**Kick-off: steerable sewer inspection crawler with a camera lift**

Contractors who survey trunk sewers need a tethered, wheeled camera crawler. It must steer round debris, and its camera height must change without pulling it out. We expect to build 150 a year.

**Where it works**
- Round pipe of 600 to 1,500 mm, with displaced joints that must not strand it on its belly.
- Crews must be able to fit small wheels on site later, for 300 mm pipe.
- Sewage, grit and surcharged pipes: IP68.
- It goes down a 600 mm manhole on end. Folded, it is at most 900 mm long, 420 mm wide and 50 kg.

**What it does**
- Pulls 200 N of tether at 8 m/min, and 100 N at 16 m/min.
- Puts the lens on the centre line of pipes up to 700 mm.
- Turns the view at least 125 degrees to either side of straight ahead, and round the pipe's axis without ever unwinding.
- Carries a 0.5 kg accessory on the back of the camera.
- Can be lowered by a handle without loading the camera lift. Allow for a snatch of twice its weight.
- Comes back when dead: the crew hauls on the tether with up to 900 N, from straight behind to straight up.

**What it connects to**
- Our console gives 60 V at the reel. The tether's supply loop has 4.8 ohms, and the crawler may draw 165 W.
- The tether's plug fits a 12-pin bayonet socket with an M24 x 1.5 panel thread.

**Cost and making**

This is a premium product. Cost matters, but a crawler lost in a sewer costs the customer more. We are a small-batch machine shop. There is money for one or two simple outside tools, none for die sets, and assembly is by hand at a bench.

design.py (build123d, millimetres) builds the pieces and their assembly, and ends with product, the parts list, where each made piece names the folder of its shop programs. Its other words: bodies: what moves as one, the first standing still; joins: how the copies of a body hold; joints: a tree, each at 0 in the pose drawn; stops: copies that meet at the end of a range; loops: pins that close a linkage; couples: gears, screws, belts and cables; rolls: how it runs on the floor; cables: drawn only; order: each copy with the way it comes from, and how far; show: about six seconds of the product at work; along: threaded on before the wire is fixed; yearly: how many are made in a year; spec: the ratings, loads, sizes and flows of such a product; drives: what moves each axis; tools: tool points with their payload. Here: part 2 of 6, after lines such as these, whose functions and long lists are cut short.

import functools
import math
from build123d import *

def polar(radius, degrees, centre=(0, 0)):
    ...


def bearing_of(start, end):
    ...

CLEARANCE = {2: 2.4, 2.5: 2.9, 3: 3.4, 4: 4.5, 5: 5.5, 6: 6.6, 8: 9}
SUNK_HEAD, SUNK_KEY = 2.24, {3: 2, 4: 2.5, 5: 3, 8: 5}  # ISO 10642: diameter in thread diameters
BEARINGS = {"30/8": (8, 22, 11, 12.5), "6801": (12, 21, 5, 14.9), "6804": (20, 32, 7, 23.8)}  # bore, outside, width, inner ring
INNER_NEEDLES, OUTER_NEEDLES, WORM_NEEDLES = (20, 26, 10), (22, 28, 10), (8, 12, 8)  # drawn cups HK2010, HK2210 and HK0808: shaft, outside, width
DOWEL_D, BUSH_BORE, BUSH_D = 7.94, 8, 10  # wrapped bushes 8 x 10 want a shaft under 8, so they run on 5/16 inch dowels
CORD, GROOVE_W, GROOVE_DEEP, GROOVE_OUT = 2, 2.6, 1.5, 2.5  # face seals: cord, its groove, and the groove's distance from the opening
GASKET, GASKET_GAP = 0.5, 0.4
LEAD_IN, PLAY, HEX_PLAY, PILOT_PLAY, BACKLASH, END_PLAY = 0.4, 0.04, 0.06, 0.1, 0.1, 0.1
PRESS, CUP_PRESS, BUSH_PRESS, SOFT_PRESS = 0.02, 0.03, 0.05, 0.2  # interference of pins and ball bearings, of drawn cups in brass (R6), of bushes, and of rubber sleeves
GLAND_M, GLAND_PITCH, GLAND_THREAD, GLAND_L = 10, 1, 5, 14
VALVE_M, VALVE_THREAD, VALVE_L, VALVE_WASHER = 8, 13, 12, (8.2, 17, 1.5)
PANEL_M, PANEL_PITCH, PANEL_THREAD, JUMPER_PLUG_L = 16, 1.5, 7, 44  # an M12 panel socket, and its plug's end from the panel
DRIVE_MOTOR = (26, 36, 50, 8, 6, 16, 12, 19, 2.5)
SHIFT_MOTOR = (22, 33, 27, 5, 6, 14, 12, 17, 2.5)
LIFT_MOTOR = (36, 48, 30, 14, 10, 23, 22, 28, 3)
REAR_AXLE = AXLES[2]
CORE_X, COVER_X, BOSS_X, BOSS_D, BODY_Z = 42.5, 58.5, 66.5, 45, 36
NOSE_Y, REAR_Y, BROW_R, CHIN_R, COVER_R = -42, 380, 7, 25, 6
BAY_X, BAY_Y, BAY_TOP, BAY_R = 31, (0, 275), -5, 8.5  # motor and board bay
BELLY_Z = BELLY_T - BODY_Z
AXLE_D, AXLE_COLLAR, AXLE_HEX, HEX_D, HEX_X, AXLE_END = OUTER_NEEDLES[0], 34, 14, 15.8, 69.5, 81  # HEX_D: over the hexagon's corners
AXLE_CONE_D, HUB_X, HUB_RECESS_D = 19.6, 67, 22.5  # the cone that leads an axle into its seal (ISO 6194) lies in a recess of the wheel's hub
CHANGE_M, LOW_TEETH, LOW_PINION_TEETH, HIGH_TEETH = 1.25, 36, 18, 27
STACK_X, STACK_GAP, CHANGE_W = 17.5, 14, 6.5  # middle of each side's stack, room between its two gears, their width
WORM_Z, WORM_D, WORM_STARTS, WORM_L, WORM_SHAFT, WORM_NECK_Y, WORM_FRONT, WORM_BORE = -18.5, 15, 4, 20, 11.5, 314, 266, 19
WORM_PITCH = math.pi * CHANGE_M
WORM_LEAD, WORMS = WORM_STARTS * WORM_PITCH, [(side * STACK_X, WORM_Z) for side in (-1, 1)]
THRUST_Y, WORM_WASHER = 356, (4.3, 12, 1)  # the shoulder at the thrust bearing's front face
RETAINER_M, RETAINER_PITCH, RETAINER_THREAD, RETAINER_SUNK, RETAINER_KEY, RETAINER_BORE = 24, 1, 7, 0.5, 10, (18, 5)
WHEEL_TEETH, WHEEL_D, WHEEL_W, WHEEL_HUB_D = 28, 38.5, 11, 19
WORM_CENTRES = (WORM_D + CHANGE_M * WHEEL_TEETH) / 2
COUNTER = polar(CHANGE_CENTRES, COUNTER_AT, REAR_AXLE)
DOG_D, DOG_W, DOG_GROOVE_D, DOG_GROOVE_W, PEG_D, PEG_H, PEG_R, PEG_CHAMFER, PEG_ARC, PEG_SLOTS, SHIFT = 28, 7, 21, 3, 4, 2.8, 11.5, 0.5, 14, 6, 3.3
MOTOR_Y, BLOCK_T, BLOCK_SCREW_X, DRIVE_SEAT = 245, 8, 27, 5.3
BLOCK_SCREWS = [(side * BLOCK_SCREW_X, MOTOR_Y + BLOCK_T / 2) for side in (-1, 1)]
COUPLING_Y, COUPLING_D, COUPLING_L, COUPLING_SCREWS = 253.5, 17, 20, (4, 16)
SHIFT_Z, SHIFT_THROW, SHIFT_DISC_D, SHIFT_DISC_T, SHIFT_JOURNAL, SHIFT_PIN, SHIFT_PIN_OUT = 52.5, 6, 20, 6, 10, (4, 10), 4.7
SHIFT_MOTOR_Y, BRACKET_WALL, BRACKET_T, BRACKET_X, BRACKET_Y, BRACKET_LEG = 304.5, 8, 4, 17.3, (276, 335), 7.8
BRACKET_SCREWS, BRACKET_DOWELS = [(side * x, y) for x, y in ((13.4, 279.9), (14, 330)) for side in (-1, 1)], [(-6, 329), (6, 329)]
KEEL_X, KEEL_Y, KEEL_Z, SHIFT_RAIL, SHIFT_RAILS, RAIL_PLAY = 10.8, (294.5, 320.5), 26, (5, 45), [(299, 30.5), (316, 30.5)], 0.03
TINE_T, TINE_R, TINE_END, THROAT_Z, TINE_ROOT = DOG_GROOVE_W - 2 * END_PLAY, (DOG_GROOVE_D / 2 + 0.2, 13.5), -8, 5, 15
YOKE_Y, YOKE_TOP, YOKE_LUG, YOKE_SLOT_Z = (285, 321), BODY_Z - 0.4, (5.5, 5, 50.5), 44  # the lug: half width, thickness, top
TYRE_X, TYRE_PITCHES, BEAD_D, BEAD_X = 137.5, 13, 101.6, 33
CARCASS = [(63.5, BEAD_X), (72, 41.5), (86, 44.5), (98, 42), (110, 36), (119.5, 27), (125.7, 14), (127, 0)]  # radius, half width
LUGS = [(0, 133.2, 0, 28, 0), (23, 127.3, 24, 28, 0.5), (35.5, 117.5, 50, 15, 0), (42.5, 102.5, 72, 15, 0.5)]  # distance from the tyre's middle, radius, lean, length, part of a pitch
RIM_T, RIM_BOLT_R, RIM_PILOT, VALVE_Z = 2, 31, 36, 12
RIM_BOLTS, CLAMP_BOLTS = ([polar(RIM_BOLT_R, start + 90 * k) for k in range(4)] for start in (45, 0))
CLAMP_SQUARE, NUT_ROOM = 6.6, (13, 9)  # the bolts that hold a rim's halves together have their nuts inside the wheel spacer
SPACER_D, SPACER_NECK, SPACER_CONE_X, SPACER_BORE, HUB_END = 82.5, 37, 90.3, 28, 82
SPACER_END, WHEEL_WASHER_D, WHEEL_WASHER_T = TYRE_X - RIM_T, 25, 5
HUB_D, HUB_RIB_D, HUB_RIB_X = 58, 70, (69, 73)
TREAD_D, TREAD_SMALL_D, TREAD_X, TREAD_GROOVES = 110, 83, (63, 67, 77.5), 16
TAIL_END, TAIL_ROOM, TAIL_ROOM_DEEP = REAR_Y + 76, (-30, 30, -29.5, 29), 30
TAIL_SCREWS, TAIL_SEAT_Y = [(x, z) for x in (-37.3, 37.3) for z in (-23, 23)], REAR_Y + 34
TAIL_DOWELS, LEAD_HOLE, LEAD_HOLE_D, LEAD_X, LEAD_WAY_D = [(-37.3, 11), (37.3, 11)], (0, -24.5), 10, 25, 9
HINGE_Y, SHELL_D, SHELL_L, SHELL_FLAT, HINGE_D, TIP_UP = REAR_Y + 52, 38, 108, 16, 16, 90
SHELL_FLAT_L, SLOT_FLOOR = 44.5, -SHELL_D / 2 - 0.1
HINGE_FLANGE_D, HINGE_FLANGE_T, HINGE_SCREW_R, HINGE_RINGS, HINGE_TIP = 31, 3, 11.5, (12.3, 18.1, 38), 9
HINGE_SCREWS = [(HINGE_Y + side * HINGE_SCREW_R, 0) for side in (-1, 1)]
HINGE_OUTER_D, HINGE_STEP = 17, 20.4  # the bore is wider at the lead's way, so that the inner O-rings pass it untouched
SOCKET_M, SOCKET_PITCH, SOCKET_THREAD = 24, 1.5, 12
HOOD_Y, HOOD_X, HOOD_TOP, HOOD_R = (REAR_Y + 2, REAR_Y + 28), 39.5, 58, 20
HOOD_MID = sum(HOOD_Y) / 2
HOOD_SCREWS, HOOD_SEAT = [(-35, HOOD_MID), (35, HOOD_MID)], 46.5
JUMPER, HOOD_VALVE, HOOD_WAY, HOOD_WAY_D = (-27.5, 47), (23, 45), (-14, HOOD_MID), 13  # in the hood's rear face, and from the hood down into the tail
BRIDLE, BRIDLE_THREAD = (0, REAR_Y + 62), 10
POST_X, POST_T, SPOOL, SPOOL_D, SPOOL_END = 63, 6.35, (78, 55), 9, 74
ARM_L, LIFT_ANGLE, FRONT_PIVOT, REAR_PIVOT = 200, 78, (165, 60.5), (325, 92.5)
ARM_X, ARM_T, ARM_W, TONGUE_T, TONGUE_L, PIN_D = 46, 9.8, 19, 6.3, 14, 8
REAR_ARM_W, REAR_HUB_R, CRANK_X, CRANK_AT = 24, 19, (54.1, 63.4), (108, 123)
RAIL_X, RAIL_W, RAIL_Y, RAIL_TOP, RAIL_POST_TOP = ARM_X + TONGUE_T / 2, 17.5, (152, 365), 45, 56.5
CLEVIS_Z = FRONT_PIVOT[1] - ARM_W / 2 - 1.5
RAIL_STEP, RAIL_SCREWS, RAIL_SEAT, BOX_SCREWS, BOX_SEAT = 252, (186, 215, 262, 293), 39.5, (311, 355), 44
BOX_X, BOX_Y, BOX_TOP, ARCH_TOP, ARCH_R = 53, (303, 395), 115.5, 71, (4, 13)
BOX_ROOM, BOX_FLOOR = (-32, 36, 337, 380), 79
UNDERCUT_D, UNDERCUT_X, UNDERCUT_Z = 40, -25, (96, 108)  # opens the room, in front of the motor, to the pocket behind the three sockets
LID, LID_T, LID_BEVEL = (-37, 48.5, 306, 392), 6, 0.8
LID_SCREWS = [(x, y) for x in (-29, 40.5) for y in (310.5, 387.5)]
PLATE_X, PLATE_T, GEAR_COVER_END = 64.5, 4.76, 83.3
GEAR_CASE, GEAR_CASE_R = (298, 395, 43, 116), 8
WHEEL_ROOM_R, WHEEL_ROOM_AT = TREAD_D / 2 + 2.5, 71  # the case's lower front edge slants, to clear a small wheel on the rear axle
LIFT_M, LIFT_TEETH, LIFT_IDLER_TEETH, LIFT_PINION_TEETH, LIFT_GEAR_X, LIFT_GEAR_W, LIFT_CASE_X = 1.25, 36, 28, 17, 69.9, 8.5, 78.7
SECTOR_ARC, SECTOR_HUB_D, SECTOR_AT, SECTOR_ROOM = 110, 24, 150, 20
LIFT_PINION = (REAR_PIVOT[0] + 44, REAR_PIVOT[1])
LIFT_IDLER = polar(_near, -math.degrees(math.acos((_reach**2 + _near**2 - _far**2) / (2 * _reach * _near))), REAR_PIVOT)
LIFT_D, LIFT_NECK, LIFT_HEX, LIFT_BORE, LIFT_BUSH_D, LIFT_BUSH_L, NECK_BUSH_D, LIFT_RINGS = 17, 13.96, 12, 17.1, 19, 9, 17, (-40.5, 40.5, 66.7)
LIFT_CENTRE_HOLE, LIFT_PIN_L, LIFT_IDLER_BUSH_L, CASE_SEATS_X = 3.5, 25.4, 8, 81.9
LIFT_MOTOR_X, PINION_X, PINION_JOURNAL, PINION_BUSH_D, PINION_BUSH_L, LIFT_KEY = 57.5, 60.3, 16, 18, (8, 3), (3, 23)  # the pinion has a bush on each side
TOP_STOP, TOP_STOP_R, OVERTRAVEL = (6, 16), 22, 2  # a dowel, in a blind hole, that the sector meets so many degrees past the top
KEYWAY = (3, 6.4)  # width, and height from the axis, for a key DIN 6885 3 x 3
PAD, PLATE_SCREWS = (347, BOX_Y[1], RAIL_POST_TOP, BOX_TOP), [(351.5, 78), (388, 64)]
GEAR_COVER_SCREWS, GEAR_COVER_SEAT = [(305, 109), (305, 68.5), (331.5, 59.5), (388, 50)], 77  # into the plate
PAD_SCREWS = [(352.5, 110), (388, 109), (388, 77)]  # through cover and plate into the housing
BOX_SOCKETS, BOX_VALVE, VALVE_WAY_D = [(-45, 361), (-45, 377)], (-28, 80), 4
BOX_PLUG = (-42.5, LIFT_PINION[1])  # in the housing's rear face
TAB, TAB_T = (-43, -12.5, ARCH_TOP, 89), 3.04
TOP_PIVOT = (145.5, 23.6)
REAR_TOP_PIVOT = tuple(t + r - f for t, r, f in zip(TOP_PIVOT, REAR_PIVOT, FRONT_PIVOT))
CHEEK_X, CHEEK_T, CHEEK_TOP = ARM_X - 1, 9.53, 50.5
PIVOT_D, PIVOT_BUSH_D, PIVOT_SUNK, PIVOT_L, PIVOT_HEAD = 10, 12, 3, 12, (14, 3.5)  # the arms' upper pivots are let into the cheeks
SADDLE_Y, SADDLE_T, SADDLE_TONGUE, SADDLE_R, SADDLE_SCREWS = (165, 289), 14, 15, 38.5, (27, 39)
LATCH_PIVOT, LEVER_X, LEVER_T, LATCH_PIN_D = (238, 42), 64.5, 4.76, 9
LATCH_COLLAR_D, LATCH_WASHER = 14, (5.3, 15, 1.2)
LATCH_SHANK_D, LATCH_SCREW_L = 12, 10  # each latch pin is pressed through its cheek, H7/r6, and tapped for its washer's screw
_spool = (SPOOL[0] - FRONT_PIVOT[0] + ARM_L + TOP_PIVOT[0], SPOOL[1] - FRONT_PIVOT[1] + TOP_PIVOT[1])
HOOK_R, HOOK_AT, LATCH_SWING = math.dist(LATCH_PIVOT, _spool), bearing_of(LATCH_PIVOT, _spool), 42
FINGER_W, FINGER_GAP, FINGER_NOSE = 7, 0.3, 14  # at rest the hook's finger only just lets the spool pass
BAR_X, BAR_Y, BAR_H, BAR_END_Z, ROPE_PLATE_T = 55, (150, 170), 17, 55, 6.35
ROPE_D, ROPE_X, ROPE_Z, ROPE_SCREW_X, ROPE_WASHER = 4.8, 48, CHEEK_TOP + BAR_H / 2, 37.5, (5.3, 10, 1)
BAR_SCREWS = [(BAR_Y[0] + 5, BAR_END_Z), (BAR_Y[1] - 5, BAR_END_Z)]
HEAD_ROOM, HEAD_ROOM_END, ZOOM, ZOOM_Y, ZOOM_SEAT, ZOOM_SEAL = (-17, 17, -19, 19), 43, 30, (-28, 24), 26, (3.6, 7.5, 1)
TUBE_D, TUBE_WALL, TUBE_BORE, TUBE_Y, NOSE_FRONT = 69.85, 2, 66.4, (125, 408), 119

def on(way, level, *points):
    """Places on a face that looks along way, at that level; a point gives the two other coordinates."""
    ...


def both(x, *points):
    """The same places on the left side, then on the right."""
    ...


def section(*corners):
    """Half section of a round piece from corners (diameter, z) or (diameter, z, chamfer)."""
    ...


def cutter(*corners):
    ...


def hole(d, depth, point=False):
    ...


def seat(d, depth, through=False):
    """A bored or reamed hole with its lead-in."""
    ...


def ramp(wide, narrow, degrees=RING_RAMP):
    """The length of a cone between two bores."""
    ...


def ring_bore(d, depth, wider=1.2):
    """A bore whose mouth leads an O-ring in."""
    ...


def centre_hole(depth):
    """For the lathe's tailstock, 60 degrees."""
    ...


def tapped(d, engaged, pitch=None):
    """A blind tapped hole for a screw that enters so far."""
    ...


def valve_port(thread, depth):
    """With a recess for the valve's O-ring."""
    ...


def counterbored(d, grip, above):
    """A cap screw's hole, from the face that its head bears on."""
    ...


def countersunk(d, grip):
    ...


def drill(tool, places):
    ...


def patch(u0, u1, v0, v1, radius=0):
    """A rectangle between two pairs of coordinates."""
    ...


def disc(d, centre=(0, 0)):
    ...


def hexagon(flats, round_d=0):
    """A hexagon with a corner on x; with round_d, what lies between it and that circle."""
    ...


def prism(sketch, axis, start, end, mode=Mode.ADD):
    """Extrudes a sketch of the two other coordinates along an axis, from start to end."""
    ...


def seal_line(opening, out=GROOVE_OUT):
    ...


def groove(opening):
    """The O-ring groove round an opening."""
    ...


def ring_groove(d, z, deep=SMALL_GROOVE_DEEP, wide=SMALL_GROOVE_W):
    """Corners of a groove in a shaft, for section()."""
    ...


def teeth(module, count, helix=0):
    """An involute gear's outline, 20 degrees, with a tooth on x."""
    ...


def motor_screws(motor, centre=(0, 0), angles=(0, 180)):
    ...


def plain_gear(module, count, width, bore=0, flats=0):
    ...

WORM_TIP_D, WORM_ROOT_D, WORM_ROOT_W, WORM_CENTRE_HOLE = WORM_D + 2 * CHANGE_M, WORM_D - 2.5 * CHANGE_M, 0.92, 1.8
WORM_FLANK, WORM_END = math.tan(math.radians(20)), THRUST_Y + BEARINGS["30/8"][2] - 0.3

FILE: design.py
def hobbed_gap(z):
    """The gap that the worm's hob leaves in the wheel, z from its middle."""
    hob_r, pitch_r = WORM_TIP_D / 2 + CHANGE_M / 4, CHANGE_M * WHEEL_TEETH / 2
    root = WORM_CENTRES - math.sqrt(hob_r**2 - z**2)

    def flank(radius, side):
        reach, angles = math.acos(min(1, root / radius)), []
        for a in (reach * k / 40 for k in range(-40, 41)):
            inward = WORM_CENTRES - radius * math.cos(a)
            half = WORM_PITCH / 4 + BACKLASH / 2 - (math.hypot(inward, z) - WORM_D / 2) * WORM_FLANK
            angles.append(side * a + (half - side * (radius * math.sin(a) - WORM_LEAD * math.atan2(z, inward) / math.tau)) / pitch_r)
        return (*polar(radius, side * math.degrees(max(angles))), z)

    with BuildLine() as outline:
        flanks = [Spline(*[flank(root + share * (WHEEL_D / 2 + 0.1 - root), side) for share in (0, 0.1, 0.3, 0.6, 1)]) for side in (-1, 1)]
        for end in (0, 1):
            Line(flanks[0] @ end, flanks[1] @ end)
    return Face(Wire(outline.edges()))


def make_worm_wheel():
    """Throated, so that it meets the worm along lines; a tooth lies on x."""
    with BuildPart() as gap:
        loft([hobbed_gap(k * (WHEEL_W + 0.2) / 6) for k in range(-3, 4)])
    with BuildPart() as wheel:
        prism(disc(WHEEL_D), "Z", -WHEEL_W / 2, WHEEL_W / 2)
        Torus(WORM_CENTRES, WORM_D / 2 - CHANGE_M, mode=Mode.SUBTRACT)
        with PolarLocations(0, WHEEL_TEETH, 180 / WHEEL_TEETH):
            add(gap.part, mode=Mode.SUBTRACT)
        prism(disc(WHEEL_HUB_D), "Z", -STACK_GAP / 2, STACK_GAP / 2)
        prism(hexagon(AXLE_HEX), "Z", -STACK_GAP, STACK_GAP, Mode.SUBTRACT)
    return wheel.part


def make_worm():
    """Four starts, right-handed; z runs rearward from under the wheel, and a thread's gap lies on x. Its neck passes under the dog sleeve."""
    front, neck, shoulder, end = (y - COUNTER[0] for y in (WORM_FRONT, WORM_NECK_Y, THRUST_Y, WORM_END))
    d, half = BEARINGS["30/8"][0], (WORM_ROOT_W / 2 + (WORM_TIP_D + 1 - WORM_ROOT_D) / 2 * WORM_FLANK, WORM_ROOT_W / 2)
    gap = section((WORM_ROOT_D, -half[1]), (WORM_TIP_D + 1, -half[0]), (WORM_TIP_D + 1, half[0]), (WORM_ROOT_D, half[1]))
    turn = Solid.sweep(gap, Wire([Edge.make_helix(WORM_LEAD, WORM_LEAD / 2, WORM_D / 2)]), is_frenet=True)
    with BuildPart() as worm:
        revolve(section((0, front), (d, front, 0.5), (d, neck), (WORM_SHAFT, neck, 0.5), (WORM_SHAFT, -WORM_L / 2), (WORM_TIP_D, -WORM_L / 2), (WORM_TIP_D, WORM_L / 2),
                        (WORM_SHAFT, WORM_L / 2), (WORM_SHAFT, shoulder), (d, shoulder), (d, end, 0.4), (0, end)), Axis.Z)
        for k in range(-3, 1):
            with Locations((0, 0, (k + 0.5) * WORM_LEAD / 2 + WORM_PITCH)):
                with PolarLocations(0, WORM_STARTS):
                    add(turn, mode=Mode.SUBTRACT)
        prism(patch(-d, 0.5 - d / 2, -d, d), "Z", front, front + 7, Mode.SUBTRACT)  # flat for the set screw
        drill(centre_hole(WORM_CENTRE_HOLE), on("-Z", front, (0, 0)))
        drill(tapped(4, 6.7), on("+Z", end, (0, 0)))
    return worm.part


RETAINER_L = REAR_Y - RETAINER_SUNK - THRUST_Y - BEARINGS["30/8"][2]


def make_worm_retainer():
    """Clamps the thrust bearing's outer ring against its shoulder, whatever the seat's depth; z runs rearward from the ring."""
    nose, start, (bore, deep) = BEARINGS["30/8"][1] - 0.2, RETAINER_L - RETAINER_THREAD, RETAINER_BORE
    with BuildPart() as retainer:
        revolve(section((0, deep), (bore, deep), (bore, 0), (nose, 0, 0.4), (nose, start), (RETAINER_M, start, 0.6), (RETAINER_M, RETAINER_L, 0.6), (0, RETAINER_L)), Axis.Z)
        prism(hexagon(RETAINER_KEY + PILOT_PLAY), "Z", deep, RETAINER_L, Mode.SUBTRACT)
    return retainer.part


def make_coupling():
    """Oldham; its two hubs and its disc are drawn as one."""
    motor, worm, hub = DRIVE_MOTOR[4], WORM_NEEDLES[0], 8
    with BuildPart() as coupling:
        revolve(section((motor, 0, 0.4), (COUPLING_D, 0, 0.4), *ring_groove(COUPLING_D, COUPLING_L / 2, 0.3, COUPLING_L - 2 * hub), (COUPLING_D, COUPLING_L, 0.4), (worm, COUPLING_L, 0.4),
                        (worm, COUPLING_L - hub), (motor, COUPLING_L - hub)), Axis.Z)
        drill(hole(4, COUPLING_D / 2), on("+X", COUPLING_D / 2, *[(0, z) for z in COUPLING_SCREWS]))
    return coupling.part


BLOCK_BOTTOM, BLOCK_SEAT = BELLY_Z + 0.3, BELLY_Z + 3.6
DRIVE_SCREWS = [p for worm in WORMS for p in motor_screws(DRIVE_MOTOR, worm, (90, 270))]


def make_motor_block():
    with BuildSketch() as outline:
        add(patch(0.1 - BAY_X, BAY_X - 0.1, BLOCK_BOTTOM, BAY_TOP))
        add(patch(-6.5, 6.5, BLOCK_BOTTOM - 5, BLOCK_BOTTOM + 10, 3.5), mode=Mode.SUBTRACT)  # cable way
    with BuildPart() as block:
        prism(outline.sketch, "Y", MOTOR_Y, MOTOR_Y + BLOCK_T)
        drill(seat(DRIVE_MOTOR[6] + PILOT_PLAY, BLOCK_T), on("-Y", MOTOR_Y, *WORMS))
        drill(counterbored(2.5, DRIVE_SEAT, BLOCK_T - DRIVE_SEAT), on("+Y", MOTOR_Y + DRIVE_SEAT, *DRIVE_SCREWS))
        drill(counterbored(3, BAY_TOP - BLOCK_SEAT, BLOCK_SEAT - BLOCK_BOTTOM), on("-Z", BLOCK_SEAT, *BLOCK_SCREWS))
    return block.part


SHIFT_MOTOR_SCREWS, SHIFT_MOTOR_SEAT = motor_screws(SHIFT_MOTOR, (0, SHIFT_Z)), SHIFT_MOTOR_Y - BRACKET_WALL / 2


def make_shift_bracket():
    """Its wall carries the motor and the crank's journal. Its keel holds the rails, and stops the yoke in each gear."""
    front, deck, inside = SHIFT_MOTOR_Y - BRACKET_WALL, BODY_Z + BRACKET_T, BRACKET_X - BRACKET_LEG
    with BuildSketch() as foot:
        add(patch(-BRACKET_X, BRACKET_X, *BRACKET_Y))
        add(patch(-inside, inside, 0, KEEL_Y[0]), mode=Mode.SUBTRACT)
        fillet(foot.vertices(), 3.3)
    with BuildPart() as bracket:
        prism(foot.sketch, "Z", BODY_Z, deck)
        prism(patch(-BRACKET_X, BRACKET_X, front, SHIFT_MOTOR_Y), "Z", deck, SHIFT_Z + 10)
        prism(patch(-KEEL_X, KEEL_X, *KEEL_Y), "Z", KEEL_Z, BODY_Z)
        drill(seat(SHIFT_JOURNAL, BRACKET_WALL), on("-Y", front, (0, SHIFT_Z)))
        drill(hole(SHIFT_MOTOR[6] + PILOT_PLAY, 2.2), on("+Y", SHIFT_MOTOR_Y, (0, SHIFT_Z)))
        drill(counterbored(2.5, BRACKET_WALL / 2, BRACKET_WALL / 2), on("-Y", SHIFT_MOTOR_SEAT, *SHIFT_MOTOR_SCREWS))
        drill(seat(SHIFT_RAIL[0] - PRESS, 2 * KEEL_X), on("+X", KEEL_X, *SHIFT_RAILS))
        drill(hole(CLEARANCE[3], BRACKET_T), on("+Z", deck, *BRACKET_SCREWS))
        drill(hole(4 + PRESS, BRACKET_T), on("+Z", deck, *BRACKET_DOWELS))
    return bracket.part


def make_shift_crank():
    """z runs rearward from its face; the pin lies on -x and the set screw on x."""
    journal, end = SHIFT_JOURNAL - PLAY, SHIFT_DISC_T + BRACKET_WALL - 2
    with BuildPart() as crank:
        revolve(section((SHIFT_MOTOR[4], 0), (SHIFT_DISC_D, 0, 0.3), (SHIFT_DISC_D, SHIFT_DISC_T), (journal, SHIFT_DISC_T), (journal, end, 0.4), (SHIFT_MOTOR[4], end, 0.4)), Axis.Z)
        drill(seat(SHIFT_PIN[0] - PRESS, SHIFT_DISC_T), on("-Z", 0, (-SHIFT_THROW, 0)))
        drill(hole(4, SHIFT_DISC_D / 2), on("+X", SHIFT_DISC_D / 2, (0, SHIFT_DISC_T / 2)))
    return crank.part


def make_shift_yoke():
    """Drawn in its middle place. The two tines of each fork push their sleeve on both sides of its axis, so that it can't cock.

    The crank gives 330 N, which draws both dogs under 3 N m a side. Both sides are always in the same gear."""
    y, (inner, outer), (front, back), (lug_x, lug_t, lug_top) = REAR_AXLE[0], TINE_R, YOKE_Y, YOKE_LUG
    side, tine, leg = STACK_X + TINE_T / 2, STACK_X - TINE_T / 2, KEEL_X + SHIFT
    with BuildSketch() as fork:
        Polygon((y + outer, TINE_END), (y + outer, 10), (back, TINE_ROOT + 1), (back, YOKE_TOP), (front, YOKE_TOP), (front, KEEL_Z), (y - outer - 2.5, 20.5), (y - outer, 8), (y - outer, TINE_END), align=None)
        fillet([v for v in fork.vertices() if 0 < v.Y < 12 or abs(v.Y - 20.5) < 0.01], 6.5)
        SlotCenterPoint((y, TINE_END), (y, THROAT_Z), 2 * inner, mode=Mode.SUBTRACT)
    with BuildPart() as yoke:
        prism(fork.sketch, "X", -side, side)
        prism(patch(-tine, tine, TINE_END, TINE_ROOT), "Y", front, back, Mode.SUBTRACT)
        prism(patch(-leg, leg, TINE_END, KEEL_Z), "Y", front, back, Mode.SUBTRACT)
        prism(patch(-leg, leg, TINE_END, YOKE_TOP), "Y", KEEL_Y[0] - 0.5, back, Mode.SUBTRACT)
        prism(patch(-lug_x, lug_x, front, front + lug_t), "Z", YOKE_TOP, lug_top)
        prism(patch(-SHIFT_PIN[0] / 2 - PLAY, SHIFT_PIN[0] / 2 + PLAY, YOKE_SLOT_Z, lug_top), "Y", front, back, Mode.SUBTRACT)
        drill(seat(SHIFT_RAIL[0] + RAIL_PLAY, 2 * side), on("+X", side, *SHIFT_RAILS))
    return yoke.part


# ---------------------------------------------------------------- wheels


def make_wheel_spacer():
    with BuildPart() as spacer:
        revolve(section((0, HEX_X), (HUB_RECESS_D, HEX_X), (HUB_RECESS_D, HUB_X), (SPACER_NECK, HUB_X), (SPACER_D, SPACER_CONE_X), (SPACER_D, SPACER_END, 1), (RIM_PILOT, SPACER_END), (RIM_PILOT, TYRE_X + RIM_T, 0.6),
                        (SPACER_BORE, TYRE_X + RIM_T, 0.5), (SPACER_BORE, HUB_END), (0, HUB_END)), Axis.Z)
        prism(hexagon(AXLE_HEX), "Z", HEX_X, HUB_END, Mode.SUBTRACT)
        drill(tapped(8, 16), on("+Z", SPACER_END, *RIM_BOLTS))
        drill(hole(*NUT_ROOM, point=True), on("+Z", SPACER_END, *CLAMP_BOLTS))
    return spacer.part


def hub_section():
    return section((0, HUB_X), (HUB_D, HUB_X), (HUB_D, HUB_RIB_X[0]), (HUB_RIB_D, HUB_RIB_X[0]), (HUB_RIB_D, HUB_RIB_X[1]), (HUB_D, HUB_RIB_X[1]), (HUB_D, HUB_END, 1.5), (0, HUB_END))


def make_middle_hub():
    with BuildPart() as hub:
        revolve(hub_section(), Axis.Z)
        drill(hole(HUB_RECESS_D, HEX_X - HUB_X), on("-Z", HUB_X, (0, 0)))
        prism(hexagon(AXLE_HEX), "Z", HEX_X, HUB_END, Mode.SUBTRACT)
    return hub.part


def make_middle_tread():
    """Tapered to the pipe's wall, with slanted grooves."""
    inner, crest, outer = TREAD_X
    with BuildPart() as tread:
        revolve(section((HUB_D, inner), (TREAD_D, inner, 0.6), (TREAD_D, crest), (TREAD_SMALL_D, outer), (HUB_D, outer)), Axis.Z)
        with BuildSketch(Plane.XY.offset(crest - 1)):
            with PolarLocations(TREAD_D / 2 - 5, TREAD_GROOVES):
                Rectangle(24, 4, rotation=30)
        extrude(amount=outer - crest + 1, mode=Mode.SUBTRACT)
        revolve(section((HUB_D, inner), (TREAD_D - 6, inner), (TREAD_D - 6, crest - 1), (TREAD_SMALL_D - 9, outer), (HUB_D, outer)), Axis.Z)
        revolve(hub_section(), Axis.Z, mode=Mode.SUBTRACT)
    return tread.part


def carcass(inset=0, raised=0):
    """The tyre's section, or that of the air inside it."""
    side = [(r - inset * (r - 90) / 37, w - inset * w / 44.5) for r, w in CARCASS]
    bead = side[0][1] - inset
    with BuildSketch(Plane.XZ) as outline:
        with BuildLine():
            Spline(*side, *[(r, -w) for r, w in side[-2::-1]])
            foot = [(BEAD_D / 2 + raised, bead)]
            Polyline(side[0], *foot, *[(r, -w) for r, w in foot], (side[0][0], -side[0][1]))
        make_face()
    return outline.sketch

def make_tyre():
    """4.10/3.50-4 with pairs of notched lugs, and the mould's whiskers on its shoulders."""
    lugs = []
    for half_width, radius, lean, length, phase in LUGS:
        end = length / 2
        notch = [(9.5, 6), (5.5, 3), (5.5, -3), (9.5, -6)] if length > 20 else []
        for side in {1, -1 if half_width else 1}:
            top = Pos(radius, 0, side * half_width) * Rot(0, -side * lean, 0)
            bars = [Solid.extrude(Face(Wire.make_polygon([(0, way * y, z) for y, z in [(1.6, -end), (1.6, end), (9.5, end), *notch, (9.5, -end)]])), (-11, 0, 0)) for way in (-1, 1)]
            if lean > 45:
                bars += [Solid.make_cylinder(0.6, 6.5, Plane((-1, way * 6, way * side * 3), z_dir=(1, way * 0.2, 0))) for way in (-1, 1)]
            lugs += [Rot(0, 0, 360 * (k + phase) / TYRE_PITCHES) * top * bar for k in range(TYRE_PITCHES) for bar in bars]
    with BuildPart() as tyre:
        revolve(carcass(), Axis.Z)
        add(lugs)
        revolve(carcass(6), Axis.Z, mode=Mode.SUBTRACT)
    return tyre.part


def make_inner_tube():
    with BuildPart() as tube:
        revolve(carcass(6), Axis.Z)
        revolve(carcass(7, raised=1), Axis.Z, mode=Mode.SUBTRACT)
        prism(disc(8, (0, VALVE_Z)), "X", 38, BEAD_D / 2 + 0.5)
        prism(disc(7, (42, 0)), "Z", VALVE_Z - 4.5, BEAD_X)  # bent valve
    return tube.part


def make_rim_half():
    with BuildSketch(Plane.XZ) as sheet:
        outer = [(RIM_PILOT / 2 + 0.1, 0), (BEAD_D / 2, 0), (BEAD_D / 2, BEAD_X), (63, BEAD_X), (65, BEAD_X + 5)]
        inner = [(63.2, BEAD_X + 5.7), (61.7, BEAD_X + RIM_T), (BEAD_D / 2 - RIM_T, BEAD_X + RIM_T), (BEAD_D / 2 - RIM_T, RIM_T), (RIM_PILOT / 2 + 0.1, RIM_T)]
        Polygon(*outer, *inner, align=None)
        for corner, radius in ((outer[1], 6), (inner[3], 4), (outer[2], 0.5), (inner[2], 2.5), (outer[3], 4), (inner[1], 2)):
            fillet(sheet.vertices().sort_by_distance((*corner, 0))[0], radius)
    with BuildPart() as rim:
        revolve(sheet.sketch, Axis.Z)
        drill(hole(CLEARANCE[8], RIM_T), on("+Z", RIM_T, *RIM_BOLTS))
        with Locations(*CLAMP_BOLTS):
            Box(CLAMP_SQUARE, CLAMP_SQUARE, 2 * RIM_T, mode=Mode.SUBTRACT)
        drill(hole(10, 8), on("+X", BEAD_D / 2 + 1, (0, VALVE_Z)))
    return rim.part


# ---------------------------------------------------------------- tail


def tail_opening():
    return patch(*TAIL_ROOM, 5)


def hood_opening():
    return patch(-28.5, 28.5, HOOD_MID - 7, HOOD_MID + 7, 3.3)


def make_tail_housing():
    with BuildPart() as tail:
        prism(patch(-CORE_X, CORE_X, -BODY_Z, BODY_Z), "Y", REAR_Y, TAIL_END)
        prism(patch(-SHELL_FLAT - 0.15, SHELL_FLAT + 0.15, HINGE_Y - SHELL_D / 2 - 0.1, TAIL_END + 10, 8.5), "Z", SLOT_FLOOR, BODY_Z, Mode.SUBTRACT)
        prism(tail_opening(), "Y", REAR_Y, REAR_Y + TAIL_ROOM_DEEP, Mode.SUBTRACT)
        prism(groove(tail_opening()), "Y", REAR_Y, REAR_Y + GROOVE_DEEP, Mode.SUBTRACT)
        prism(groove(hood_opening()), "Z", BODY_Z - GROOVE_DEEP, BODY_Z, Mode.SUBTRACT)
        drill(hole(LEAD_WAY_D, HINGE_Y - REAR_Y), on("-Y", REAR_Y, (-LEAD_X, 0), (LEAD_X, 0)))  # ways for the tether's cores
        drill(hole(4.1, 6, point=True), on("-Y", REAR_Y, *TAIL_DOWELS))
        drill(counterbored(4, TAIL_SEAT_Y - REAR_Y, TAIL_END - TAIL_SEAT_Y), on("+Y", TAIL_SEAT_Y, *TAIL_SCREWS))
        drill(hole(HINGE_D, 2 * CORE_X), on("+X", CORE_X, (HINGE_Y, 0)))
        drill(ring_bore(HINGE_OUTER_D, CORE_X - HINGE_STEP), both(CORE_X, (HINGE_Y, 0)))
        drill(ring_bore(HINGE_D, 2, HINGE_OUTER_D - HINGE_D), both(HINGE_STEP, (HINGE_Y, 0)))
        drill(tapped(3, 5), both(CORE_X, *HINGE_SCREWS))
        drill(tapped(3, 6), on("+Z", BODY_Z, *HOOD_SCREWS))
        drill(hole(HOOD_WAY_D, BODY_Z - TAIL_ROOM[3]), on("+Z", BODY_Z, HOOD_WAY))
        drill(tapped(8, BRIDLE_THREAD), on("-Z", -BODY_Z, BRIDLE))
    return tail.part


def make_tail_hood():
    with BuildSketch() as front:
        add(patch(-HOOD_X, HOOD_X, BODY_Z, HOOD_TOP))
        fillet(front.vertices().group_by(Axis.Y)[-1], HOOD_R)
    with BuildPart() as hood:
        prism(front.sketch, "Y", *HOOD_Y)
        prism(hood_opening(), "Z", BODY_Z, HOOD_TOP - 6, Mode.SUBTRACT)
        drill(counterbored(3, HOOD_SEAT - BODY_Z, HOOD_TOP - HOOD_SEAT), on("+Z", HOOD_SEAT, *HOOD_SCREWS))
        drill(tapped(GLAND_M, GLAND_THREAD, GLAND_PITCH), on("+Y", HOOD_Y[1], JUMPER))
        drill(valve_port(VALVE_THREAD - 4, VALVE_THREAD - 1), on("+Y", HOOD_Y[1], HOOD_VALVE))
    return hood.part


def make_connector_shell():
    """Its ball end turns on the hinge pins; z runs rearward."""
    with BuildPart() as shell:
        Sphere(SHELL_D / 2)
        revolve(section((0, 0), (SHELL_D, 0), (SHELL_D, SHELL_L, 1), (0, SHELL_L)), Axis.Z)
        drill(cutter((SOCKET_M, 0), (SOCKET_M, -SOCKET_THREAD - 3), (22.5, -SOCKET_THREAD - 3), (22.5, -70), (16, -72), (16, -SHELL_L), (0, -SHELL_L - 4.8)), on("+Z", SHELL_L, (0, 0)))
        drill(hole(SOCKET_M + 2 * GROOVE_W, GROOVE_DEEP), on("+Z", SHELL_L, (0, 0)))  # for the socket's O-ring
        for side in (-1, 1):
            prism(patch(-SHELL_D, SHELL_D, -SHELL_D, SHELL_FLAT_L), "X", side * SHELL_FLAT, side * SHELL_D, Mode.SUBTRACT)
        drill(seat(HINGE_D, 2 * SHELL_FLAT, through=True), on("+X", SHELL_FLAT, (0, 0)))
    return shell.part


def make_hinge_pin():
    """Hollow, with a window toward the tail housing; z is the distance from the robot's middle."""
    d, outer, step, end = HINGE_D - PLAY, HINGE_OUTER_D - PLAY, HINGE_STEP + END_PLAY, CORE_X + HINGE_FLANGE_T
    with BuildPart() as pin:
        revolve(section((10, HINGE_TIP, 0.5), (d, HINGE_TIP, 0.6), *[c for z in HINGE_RINGS[:2] for c in ring_groove(d, z)], (d, step - 0.5), (outer, step), *ring_groove(outer, HINGE_RINGS[2]),
                        (outer, CORE_X), (HINGE_FLANGE_D, CORE_X), (HINGE_FLANGE_D, end, 0.4), (0, end), (0, LEAD_X + 9), (10, LEAD_X + 6)), Axis.Z)
        drill(hole(LEAD_WAY_D, HINGE_OUTER_D / 2), on("-X", -HINGE_OUTER_D / 2, (0, LEAD_X)))
        drill(countersunk(3, HINGE_FLANGE_T), on("+Z", end, (-HINGE_SCREW_R, 0), (HINGE_SCREW_R, 0)))
    return pin.part


# ---------------------------------------------------------------- lift


def make_rail():
    """The same on both sides; x = 0 is its middle."""
    y, z = FRONT_PIVOT
    with BuildSketch() as side:
        add(patch(*RAIL_Y, BODY_Z, RAIL_TOP))
        add(patch(y - ARM_W / 2, y + ARM_W / 2, BODY_Z, z))
        add(disc(ARM_W, FRONT_PIVOT))
        add(patch(RAIL_STEP, RAIL_Y[1], BODY_Z, RAIL_POST_TOP))
        fillet([v for v in side.vertices() if abs(v.Y - RAIL_TOP) < 0.01 and abs(v.X - y - ARM_W / 2) < 0.01], 6.5)
    with BuildPart() as rail:
        prism(side.sketch, "X", -RAIL_W / 2, RAIL_W / 2)
        prism(patch(y - ARM_W, y + ARM_W, CLEVIS_Z, z + ARM_W), "X", -TONGUE_T / 2 - 0.2, TONGUE_T / 2 + 0.2, Mode.SUBTRACT)
        drill(seat(PIN_D - PRESS, RAIL_W, through=True), on("+X", RAIL_W / 2, FRONT_PIVOT))
        drill(counterbored(5, RAIL_SEAT - BODY_Z, RAIL_POST_TOP - RAIL_SEAT), on("+Z", RAIL_SEAT, *[(0, at) for at in RAIL_SCREWS]))
        drill(counterbored(5, RAIL_POST_TOP - BOX_SEAT, BOX_SEAT - BODY_Z), on("-Z", BOX_SEAT, *[(0, at) for at in BOX_SCREWS]))
    return rail.part


def make_front_arm():
    """Along x from its lower pivot; z runs outward from its inner face."""
    with BuildPart() as arm:
        with BuildSketch():
            SlotCenterPoint((ARM_L / 2, 0), (ARM_L, 0), ARM_W)
        extrude(amount=ARM_T)
        prism(patch(-ARM_W, TONGUE_L, -ARM_W, ARM_W), "Z", TONGUE_T, ARM_T, Mode.SUBTRACT)
        drill(seat(10, TONGUE_T), on("+Z", TONGUE_T, (0, 0)))
        drill(seat(PIVOT_BUSH_D, ARM_T, through=True), on("+Z", ARM_T, (ARM_L, 0)))
    return arm.part


def make_rear_arm():
    """Cranked outward to pass the lift housing."""
    inner, outer = (x - ARM_X for x in CRANK_X)
    with BuildSketch() as flat:
        SlotCenterPoint((ARM_L / 2, 0), (ARM_L, 0), REAR_ARM_W)
        Circle(REAR_HUB_R)
        fillet([v for v in flat.vertices() if 0 < v.X < REAR_HUB_R], 20)
    with BuildSketch() as edge:
        Polygon((-30, inner), (CRANK_AT[0], inner), (CRANK_AT[0] + inner, 0), (ARM_L + 30, 0), (ARM_L + 30, ARM_T), (CRANK_AT[1] + outer - ARM_T, ARM_T), (CRANK_AT[1], outer), (-30, outer), align=None)
    with BuildPart() as arm:
        prism(flat.sketch, "Z", 0, outer)
        prism(edge.sketch, "Y", -30, 30, Mode.INTERSECT)
        prism(hexagon(AXLE_HEX).rotate(Axis.Z, 30), "Z", 0, outer, Mode.SUBTRACT)
        drill(seat(PIVOT_BUSH_D, ARM_T, through=True), on("+Z", ARM_T, (ARM_L, 0)))
        drill(hole(5, REAR_HUB_R), on("-X", -REAR_HUB_R, (0, (inner + outer) / 2)))  # set screw
    return arm.part


LIFT_PIN_X, UNDERCUT_Y = CASE_SEATS_X - 0.3 - LIFT_PIN_L, sum(BOX_ROOM[2:]) / 2
TOP_STOP_X = LIFT_PIN_X + LIFT_PIN_L - TOP_STOP[1]


def box_opening():
    return patch(*BOX_ROOM, 8.5)


def make_lift_housing():
    inside = RAIL_X - RAIL_W / 2
    with BuildSketch() as arch:
        add(patch(-inside, inside, 0, ARCH_TOP))
        for side, radius in zip((-1, 1), ARCH_R):
            fillet(arch.vertices().sort_by_distance((side * inside, ARCH_TOP, 0))[0], radius)
    with BuildSketch() as undercut:
        SlotCenterPoint((UNDERCUT_X / 2, UNDERCUT_Y), (UNDERCUT_X, UNDERCUT_Y), UNDERCUT_D)
    with BuildPart() as box:
        prism(patch(-BOX_X, BOX_X, *BOX_Y), "Z", RAIL_POST_TOP, BOX_TOP)
        prism(arch.sketch, "Y", *BOX_Y, Mode.SUBTRACT)
        prism(patch(*PAD), "X", BOX_X, PLATE_X - GASKET_GAP)
        prism(box_opening(), "Z", BOX_FLOOR, BOX_TOP, Mode.SUBTRACT)
        prism(groove(box_opening()), "Z", BOX_TOP - GROOVE_DEEP, BOX_TOP, Mode.SUBTRACT)
        drill(hole(LIFT_MOTOR[0] + 1, PLATE_X + BOX_X - 3), on("+X", PLATE_X, LIFT_PINION))
        prism(undercut.sketch, "Z", *UNDERCUT_Z, Mode.SUBTRACT)
        drill(seat(LIFT_BUSH_D, LIFT_BUSH_L - 0.8), both(BOX_X, REAR_PIVOT))
        drill(ring_bore(LIFT_BORE, BOX_X), both(BOX_X - LIFT_BUSH_L + 0.8, REAR_PIVOT))  # the shaft's O-rings run in it; no edge breaks into it
        drill(seat(DOWEL_D + PRESS, PLATE_X - LIFT_PIN_X), on("+X", PLATE_X - GASKET_GAP, LIFT_IDLER))
        drill(tapped(4, 7), on("+X", PLATE_X - GASKET_GAP, *PLATE_SCREWS))
        drill(tapped(3, 7.1), on("+X", PLATE_X - GASKET_GAP, *PAD_SCREWS))
        drill(tapped(3, 6), on("+Z", BOX_TOP, *LID_SCREWS))
        drill(hole(GLAND_M, 14), on("+Z", BOX_TOP, *BOX_SOCKETS))
        drill(valve_port(VALVE_THREAD - 3, VALVE_THREAD - 1), on("-Y", BOX_Y[0], BOX_VALVE))
        drill(hole(VALVE_WAY_D, BOX_ROOM[2] - BOX_Y[0] + 4, point=True), on("-Y", BOX_Y[0], BOX_VALVE))
        drill(tapped(PANEL_M, PANEL_THREAD, PANEL_PITCH), on("+Y", BOX_Y[1], BOX_PLUG))
        drill(tapped(5, 7.5), on("-Z", RAIL_POST_TOP, *[(side * RAIL_X, y) for side in (-1, 1) for y in BOX_SCREWS]))
    return box.part


def make_lift_lid():
    with BuildPart() as lid:
        prism(patch(*LID, 3), "Z", BOX_TOP, BOX_TOP + LID_T)
        chamfer(lid.edges().group_by(Axis.Z)[-1], LID_BEVEL)
        drill(countersunk(3, LID_T), on("+Z", BOX_TOP + LID_T, *LID_SCREWS))
    return lid.part


def make_valve_tab():
    with BuildSketch() as outline:
        add(patch(*TAB))
        add(patch(TAB[0], TAB[0] + 9.5, RAIL_TOP + 1, TAB[3]))
        fillet(outline.vertices(), 3)
        add(patch(-BOX_X, RAIL_W / 2 - RAIL_X + 0.5, 0, RAIL_POST_TOP + 0.5), mode=Mode.SUBTRACT)  # round the rail
        add(disc(8.5, BOX_VALVE), mode=Mode.SUBTRACT)
    with BuildPart() as tab:
        prism(outline.sketch, "Y", BOX_Y[0] - TAB_T, BOX_Y[0])
    return tab.part


LIFT_MOTOR_SCREWS = motor_screws(LIFT_MOTOR, LIFT_PINION, (45, 135, 225, 315))
GEAR_COVER_X, SECTOR_R = PLATE_X + PLATE_T + GASKET_GAP, LIFT_M * (LIFT_TEETH / 2 + 1)
ARM_PHASE = 180 - LIFT_ANGLE
SHAFT_PHASE = ARM_PHASE + 30
SECTOR_BACK = SECTOR_ARC / 2 + math.degrees(math.acos(SECTOR_HUB_D / 2 / SECTOR_R))  # where the sector's straight backs leave its hub
TOP_STOP_AT = SHAFT_PHASE + SECTOR_AT - SECTOR_BACK - OVERTRAVEL + math.degrees(math.acos((SECTOR_HUB_D + TOP_STOP[0]) / 2 / TOP_STOP_R))
TOP_STOP_PIN = polar(TOP_STOP_R, TOP_STOP_AT, REAR_PIVOT)


def gear_case():
    front, _, bottom, _ = GEAR_CASE
    touch = polar(WHEEL_ROOM_R, WHEEL_ROOM_AT, REAR_AXLE)
    with BuildSketch() as outline:
        add(patch(*GEAR_CASE))
        Polygon(polar(100, WHEEL_ROOM_AT + 90, touch), (front, bottom - 100), polar(100, WHEEL_ROOM_AT - 90, touch), align=None, mode=Mode.SUBTRACT)
        fillet(outline.vertices(), GEAR_CASE_R)
    return outline.sketch


def lift_gear_room():
    with BuildSketch() as room:
        with Locations(REAR_PIVOT):
            Circle(SECTOR_R + 0.8)
        add(patch(REAR_PIVOT[0] - SECTOR_ROOM, GEAR_CASE[1], GEAR_CASE[2], REAR_PIVOT[1] + SECTOR_ROOM, SECTOR_ROOM - 1), mode=Mode.INTERSECT)
        fillet([v for v in room.vertices() if v.X < REAR_PIVOT[0] + SECTOR_ROOM and math.dist((v.X, v.Y), REAR_PIVOT) > SECTOR_R], 6.5)
        with Locations(polar(TOP_STOP_R - 3, TOP_STOP_AT, REAR_PIVOT)):
            Circle(6.8)
        with Locations(LIFT_IDLER):
            Circle(LIFT_M * (LIFT_IDLER_TEETH / 2 + 1) + 0.8)
        with Locations(LIFT_PINION):
            Circle(LIFT_M * (LIFT_PINION_TEETH / 2 + 1) + 1)
    return room.sketch


def make_gear_plate():
    """The motor stands on a boss, which holds the pinion's inner bush."""
    face = PLATE_X + PLATE_T
    with BuildPart() as plate:
        prism(gear_case(), "X", PLATE_X, face)
        prism(disc(LIFT_MOTOR[0], LIFT_PINION), "X", LIFT_MOTOR_X, PLATE_X)
        drill(seat(NECK_BUSH_D, PLATE_T, through=True), on("+X", face, REAR_PIVOT))
        drill(seat(DOWEL_D - PRESS, PLATE_T), on("+X", face, LIFT_IDLER))
        drill(seat(TOP_STOP[0] - PRESS, face - TOP_STOP_X), on("+X", face, TOP_STOP_PIN))
        drill(seat(PINION_BUSH_D, face - LIFT_MOTOR_X), on("+X", face, LIFT_PINION))
        drill(hole(LIFT_MOTOR[6] + PILOT_PLAY, 2.5), on("-X", LIFT_MOTOR_X, LIFT_PINION))
        drill(countersunk(3, face - LIFT_MOTOR_X), on("+X", face, *LIFT_MOTOR_SCREWS))
        drill(countersunk(4, PLATE_T), on("+X", face, *PLATE_SCREWS))
        drill(hole(CLEARANCE[3], PLATE_T), on("+X", face, *PAD_SCREWS))
        drill(hole(3, PLATE_T), on("+X", face, *GEAR_COVER_SCREWS))
    return plate.part


def make_gear_cover():
    """The idler's pin and the top stop locate it, so that it can hold the pinion's outer bush."""
    with BuildPart() as cover:
        prism(gear_case(), "X", GEAR_COVER_X, GEAR_COVER_END)
        fillet(cover.edges().group_by(Axis.X)[-1], COVER_R)
        prism(lift_gear_room(), "X", GEAR_COVER_X, LIFT_CASE_X, Mode.SUBTRACT)
        for d, centre in ((PINION_BUSH_D, LIFT_PINION), (DOWEL_D + PRESS, LIFT_IDLER), (TOP_STOP[0] + PRESS, TOP_STOP_PIN)):
            drill(hole(d, CASE_SEATS_X - LIFT_CASE_X), on("-X", LIFT_CASE_X, centre))
        drill(counterbored(3, GEAR_COVER_SEAT - GEAR_COVER_X, 7), on("+X", GEAR_COVER_SEAT, *GEAR_COVER_SCREWS, *PAD_SCREWS))
    return cover.part


def gasket(outline, openings, screws, d):
    with BuildSketch() as flat:
        add(outline)
        add(openings, mode=Mode.SUBTRACT)
        with Locations(*screws):
            Circle(CLEARANCE[d] / 2, mode=Mode.SUBTRACT)
    with BuildPart() as sheet:
        extrude(flat.sketch, GASKET)
    return sheet.part


def make_cover_gasket():
    return gasket(gear_case(), lift_gear_room(), GEAR_COVER_SCREWS + PAD_SCREWS, 3)


def make_motor_gasket():
    return gasket(patch(*PAD, 2), [disc(LIFT_MOTOR[0] + 1, LIFT_PINION), disc(DOWEL_D + 0.4, LIFT_IDLER)], PLATE_SCREWS + PAD_SCREWS, 4)


def make_neck_bush():
    """Solid, so that its press fit is watertight; the lift shaft's outer O-ring runs in it."""
    bore, d, end = LIFT_NECK + 2 * PLAY, NECK_BUSH_D + BUSH_PRESS, PLATE_T - 0.3
    with BuildPart() as bush:
        revolve(section((bore, ramp(bore + 1.2, bore) - 1), (bore + 1.2, -1), (22, -1), (22, 0), (d, 0), (d, end, 0.4), (bore, end)), Axis.Z)
    return bush.part


def make_lift_shaft():
    """z is the robot's x."""
    d, end = LIFT_D - PLAY, LIFT_GEAR_X + LIFT_GEAR_W
    with BuildPart() as shaft:
        revolve(section((0, -CRANK_X[1]), (HEX_D, -CRANK_X[1], 0.8), (HEX_D, -CRANK_X[0]), (d, -CRANK_X[0], 0.3), *ring_groove(d, LIFT_RINGS[0]), *ring_groove(d, LIFT_RINGS[1]),
                        (d, CRANK_X[0], 0.3), (HEX_D, CRANK_X[0]), (HEX_D, CRANK_X[1], 0.4), (LIFT_NECK, CRANK_X[1]), *ring_groove(LIFT_NECK, LIFT_RINGS[2]),
                        (LIFT_NECK, LIFT_GEAR_X - 0.6), (13.4, LIFT_GEAR_X), (13.4, end, 0.6), (0, end)), Axis.Z)
        for side in (-1, 1):
            prism(hexagon(AXLE_HEX - HEX_PLAY, 2 * AXLE_D), "Z", side * CRANK_X[0], side * CRANK_X[1], Mode.SUBTRACT)
        prism(hexagon(LIFT_HEX - HEX_PLAY, 2 * AXLE_D), "Z", LIFT_GEAR_X, end, Mode.SUBTRACT)
        drill(centre_hole(LIFT_CENTRE_HOLE), on("+Z", end, (0, 0)))
    return shaft.part


def make_lift_gear():
    """A sector of eleven teeth: the lift's stroke needs no more, and the case has no room for more."""
    hub, touch = SECTOR_HUB_D / 2, SECTOR_BACK
    with BuildSketch() as sector:
        Circle(hub)
        Polygon(polar(hub, -touch), polar(SECTOR_R, -SECTOR_ARC / 2), polar(2 * SECTOR_R, -SECTOR_ARC / 2), polar(2 * SECTOR_R, SECTOR_ARC / 2), polar(SECTOR_R, SECTOR_ARC / 2), polar(hub, touch), align=None)
        add(teeth(LIFT_M, LIFT_TEETH), mode=Mode.INTERSECT)
    with BuildPart() as gear:
        prism(sector.sketch, "Z", 0, LIFT_GEAR_W)
        prism(hexagon(LIFT_HEX).rotate(Axis.Z, -SECTOR_AT), "Z", 0, LIFT_GEAR_W, Mode.SUBTRACT)
    return gear.part


def make_lift_idler():
    return plain_gear(LIFT_M, LIFT_IDLER_TEETH, LIFT_GEAR_W, bore=BUSH_D)


def make_lift_pinion():
    """Its journals take the tooth force, and the motor's shaft is a little loose in it; z is the robot's x."""
    d, end = PINION_JOURNAL - PLAY, CASE_SEATS_X - 0.2
    with BuildPart() as pinion:
        revolve(section((0, PINION_X), (d, PINION_X, 0.5), (d, end, 0.3), (0, end)), Axis.Z)
        prism(teeth(LIFT_M, LIFT_PINION_TEETH), "Z", LIFT_GEAR_X, LIFT_GEAR_X + LIFT_GEAR_W)
        drill(seat(LIFT_MOTOR[4] + PILOT_PLAY, end - PINION_X), on("-Z", PINION_X, (0, 0)))
        prism(patch(0, KEYWAY[1], -KEYWAY[0] / 2, KEYWAY[0] / 2), "Z", PINION_X, end, Mode.SUBTRACT)
    return pinion.part


# ---------------------------------------------------------------- carrier and latch

SADDLE_HOLES = [(y, z) for y in SADDLE_Y for z in SADDLE_SCREWS]
SADDLE_X = CHEEK_X - CHEEK_T


def make_right_cheek():
    with BuildSketch() as outline:
        Polygon((134, 10), (298, 10), (320, 45), (320, 68), (292, 68), (232, 52), (178, 44), (172, CHEEK_TOP), (134, CHEEK_TOP), align=None)
        fillet(outline.vertices(), 5)
        with BuildSketch(mode=Mode.PRIVATE) as windows:
            Polygon((178, 20), (228, 20), (228, 39), (178, 33), align=None)
            Polygon((248, 20), (276, 20), (276, 53), (248, 46), align=None)
            fillet(windows.vertices(), 5)
        add(windows.sketch, mode=Mode.SUBTRACT)
    with BuildPart() as cheek:
        prism(outline.sketch, "X", SADDLE_X, CHEEK_X)
        drill(hole(5, CHEEK_T), on("+X", CHEEK_X, TOP_PIVOT, REAR_TOP_PIVOT))
        drill(seat(PIVOT_D, PIVOT_SUNK), on("+X", CHEEK_X, TOP_PIVOT, REAR_TOP_PIVOT))
        drill(seat(LATCH_SHANK_D, CHEEK_T), on("+X", CHEEK_X, LATCH_PIVOT))
        drill(countersunk(4, CHEEK_T), on("+X", CHEEK_X, *SADDLE_HOLES))
    return cheek.part


def make_left_cheek():
    return mirror(make_right_cheek(), Plane.YZ)


def make_pivot_sleeve():
    """Its seat in the cheek takes the shear and the bending, so that its screw only pulls; z runs outward from the cheek's face."""
    d, (head, thick), bore, sunk = PIVOT_D - PLAY, PIVOT_HEAD, 5.3, SUNK_HEAD * 5
    end = PIVOT_L + thick
    with BuildPart() as sleeve:
        revolve(section((bore, -PIVOT_SUNK), (d, -PIVOT_SUNK, 0.3), (d, PIVOT_L), (head, PIVOT_L), (head, end, 0.5), (sunk, end), (bore, end - (sunk - bore) / 2)), Axis.Z)
    return sleeve.part


def make_saddle():
    """Joins the cheeks; a band clamp draws the camera tube up against its tongue."""
    with BuildSketch() as tongue:
        Circle(SADDLE_R)
        add(patch(-20, 20, 0, SADDLE_R + 1), mode=Mode.INTERSECT)
    with BuildPart() as saddle:
        prism(patch(-SADDLE_X, SADDLE_X, 14, 46), "Y", -SADDLE_T / 2, SADDLE_T / 2)
        prism(tongue.sketch, "Y", 0, SADDLE_T / 2 + SADDLE_TONGUE)
        prism(disc(TUBE_D), "Y", -SADDLE_T, SADDLE_T + SADDLE_TONGUE, Mode.SUBTRACT)
        drill(tapped(4, 6.5), both(SADDLE_X, *[(0, z) for z in SADDLE_SCREWS]))
    return saddle.part


def make_right_lever():
    """Pulled up by the wire loop, its hook swings under the spool of the folded lift.

    The slot is concentric with the pivot, so the load can't cam it open. Its finger is under the spool from 4 degrees on; hanging by the loop, the crawler keeps the lever at 13 or more."""
    y, z = LATCH_PIVOT
    slot, shut, tip = SPOOL_D + 0.2, HOOK_AT + LATCH_SWING, _spool[0] + SPOOL_D / 2 + FINGER_GAP
    with BuildSketch() as finger:
        add(disc(2 * (HOOK_R + slot / 2 + FINGER_W), LATCH_PIVOT))
        add(disc(2 * HOOK_R, LATCH_PIVOT), mode=Mode.SUBTRACT)
        Polygon((tip, FINGER_NOSE), (tip + 40, FINGER_NOSE), polar(80, shut + 4, LATCH_PIVOT), polar(HOOK_R / 2, shut + 4, LATCH_PIVOT), (tip, z - 10), align=None, mode=Mode.INTERSECT)
    with BuildSketch() as outline:
        Polygon((BAR_Y[0] - 3, BAR_END_Z - 8), (BAR_Y[1] + 6, BAR_END_Z - 8), (y - 4, z - 9), (y + 18, z - 7), polar(HOOK_R, shut - 8, LATCH_PIVOT), polar(HOOK_R + 5, shut + 22, LATCH_PIVOT),
                (BAR_Y[1] + 6, BAR_END_Z + 8), (BAR_Y[0] - 3, BAR_END_Z + 8), align=None)
        add([finger.sketch, disc(slot + 2 * FINGER_W, polar(HOOK_R, shut + 4, LATCH_PIVOT))])
        with Locations(LATCH_PIVOT):
            SlotArc(Edge.make_circle(HOOK_R, start_angle=shut - 60, end_angle=shut), slot, mode=Mode.SUBTRACT)
        fillet([v for v in outline.vertices() if abs(v.X - tip) < 0.01 and v.Y < z - HOOK_R / 2], 0.5)
    with BuildPart() as lever:
        prism(outline.sketch, "X", LEVER_X, LEVER_X + LEVER_T)
        drill(hole(LATCH_PIN_D, LEVER_T), on("+X", LEVER_X + LEVER_T, LATCH_PIVOT))
        drill(countersunk(4, LEVER_T), on("+X", LEVER_X + LEVER_T, *BAR_SCREWS))
    return lever.part


def make_left_lever():
    return mirror(make_right_lever(), Plane.YZ)


LATCH_PIN_END = LEVER_X + LEVER_T + 0.24


def make_latch_pin():
    """Its shank fills the cheek's whole thickness and takes the shear and the bending, so that its screw only keeps the washer; the lever bars its way out."""
    d, shank, shoulder = LATCH_PIN_D - 0.1, LATCH_SHANK_D + PRESS, LEVER_X - 0.1
    tip = shank - 2 * LEAD_IN
    with BuildPart() as pin:
        revolve(section((0, SADDLE_X), (tip, SADDLE_X), (shank, SADDLE_X + ramp(shank, tip)), (shank, CHEEK_X), (LATCH_COLLAR_D, CHEEK_X), (LATCH_COLLAR_D, shoulder, 0.4),
                        (d, shoulder), (d, LATCH_PIN_END, 0.3), (0, LATCH_PIN_END)), Axis.Z)
        drill(tapped(5, LATCH_SCREW_L - LATCH_WASHER[2]), on("+Z", LATCH_PIN_END, (0, 0)))
    return pin.part


ROPE_ENDS = [(side * ROPE_X, ROPE_Z) for side in (-1, 1)]
ROPE_SCREWS = [(side * ROPE_SCREW_X, ROPE_Z) for side in (-1, 1)]


def make_handle_bar():
    with BuildSketch() as front:
        add(patch(-BAR_X, BAR_X, CHEEK_TOP, CHEEK_TOP + BAR_H))
        for side in (-1, 1):
            add(patch(*sorted((side * BAR_X, side * LEVER_X)), BAR_END_Z - 8, BAR_END_Z + 8))
        fillet([v for v in front.vertices() if abs(v.X) == BAR_X and v.Y in (CHEEK_TOP, BAR_END_Z + 8)], 3.3)
    with BuildPart() as bar:
        prism(front.sketch, "Y", *BAR_Y)
        drill(hole(9, 9), on("-Y", BAR_Y[0], *ROPE_ENDS))  # rooms for the rope's stop sleeves
        drill(tapped(5, 9), on("-Y", BAR_Y[0], *ROPE_SCREWS))
        drill(tapped(4, 5.3), both(LEVER_X, *BAR_SCREWS))
    return bar.part


def make_rope_plate():
    with BuildSketch() as front:
        add(patch(-BAR_X, BAR_X, CHEEK_TOP + 0.3, CHEEK_TOP + BAR_H))
        for x, z in ROPE_ENDS:
            SlotCenterPoint((1.2 * x, z), (x, z), ROPE_D + 0.4, mode=Mode.SUBTRACT)
        with Locations(*ROPE_SCREWS):
            Circle(CLEARANCE[5] / 2, mode=Mode.SUBTRACT)
    with BuildPart() as plate:
        prism(front.sketch, "Y", BAR_Y[0] - ROPE_PLATE_T, BAR_Y[0])
    return plate.part


def make_wire_loop():
    half = [(ROPE_X, BAR_Y[0] - 9, ROPE_Z), (ROPE_X - 0.5, 120, 68), (38, 101, 80), (19.5, 89, 88)]
    with BuildPart() as loop:
        with BuildLine() as path:
            Spline(*half, (0, 86, 90), *[(-x, y, z) for x, y, z in half[::-1]], tangents=[(0, -1, 0), (0, 1, 0)])
        with BuildSketch(Plane(half[0], z_dir=(0, -1, 0))):
            Circle(ROPE_D / 2)
        sweep(path=path.line)
        for end in ROPE_ENDS:
            prism(disc(ROPE_D, end), "Y", half[0][1], BAR_Y[0])
            prism(disc(8.5, end), "Y", BAR_Y[0], BAR_Y[0] + 8.5)  # swaged stop sleeve
    return loop.part

def make_band_clamp():
    """Worm-drive clamp, drawn tight round the tube and the saddle's tongue."""
    corner = (20, math.sqrt(SADDLE_R**2 - 20**2))
    touch = polar(TUBE_D / 2, bearing_of((0, 0), corner) - math.degrees(math.acos(TUBE_D / 2 / SADDLE_R)))
    with BuildSketch() as inside:
        Circle(TUBE_D / 2)
        with BuildLine():
            ThreePointArc(corner, (0, SADDLE_R), (-corner[0], corner[1]))
            Polyline(corner, touch, (-touch[0], touch[1]), (-corner[0], corner[1]))
        make_face()
    with BuildPart() as clamp:
        prism(Face(seal_line(inside.sketch, 0.7)), "Y", -6.35, 6.35)
        prism(patch(-10, 10, SADDLE_R - 2, SADDLE_R + 9, 2), "Y", -5.5, 5.5)
        prism(hexagon(7).moved(Pos(0, SADDLE_R + 5)), "X", 10, 16)
        prism(inside.sketch, "Y", -7, 7, Mode.SUBTRACT)
    return clamp.part


# ---------------------------------------------------------------- camera head


def head_opening():
    return patch(*HEAD_ROOM, 6.5)


def turned_over(points):
    """The right side's points and, half a turn round, the left side's."""
    return [(-x, -z) for x, z in points] + list(points)
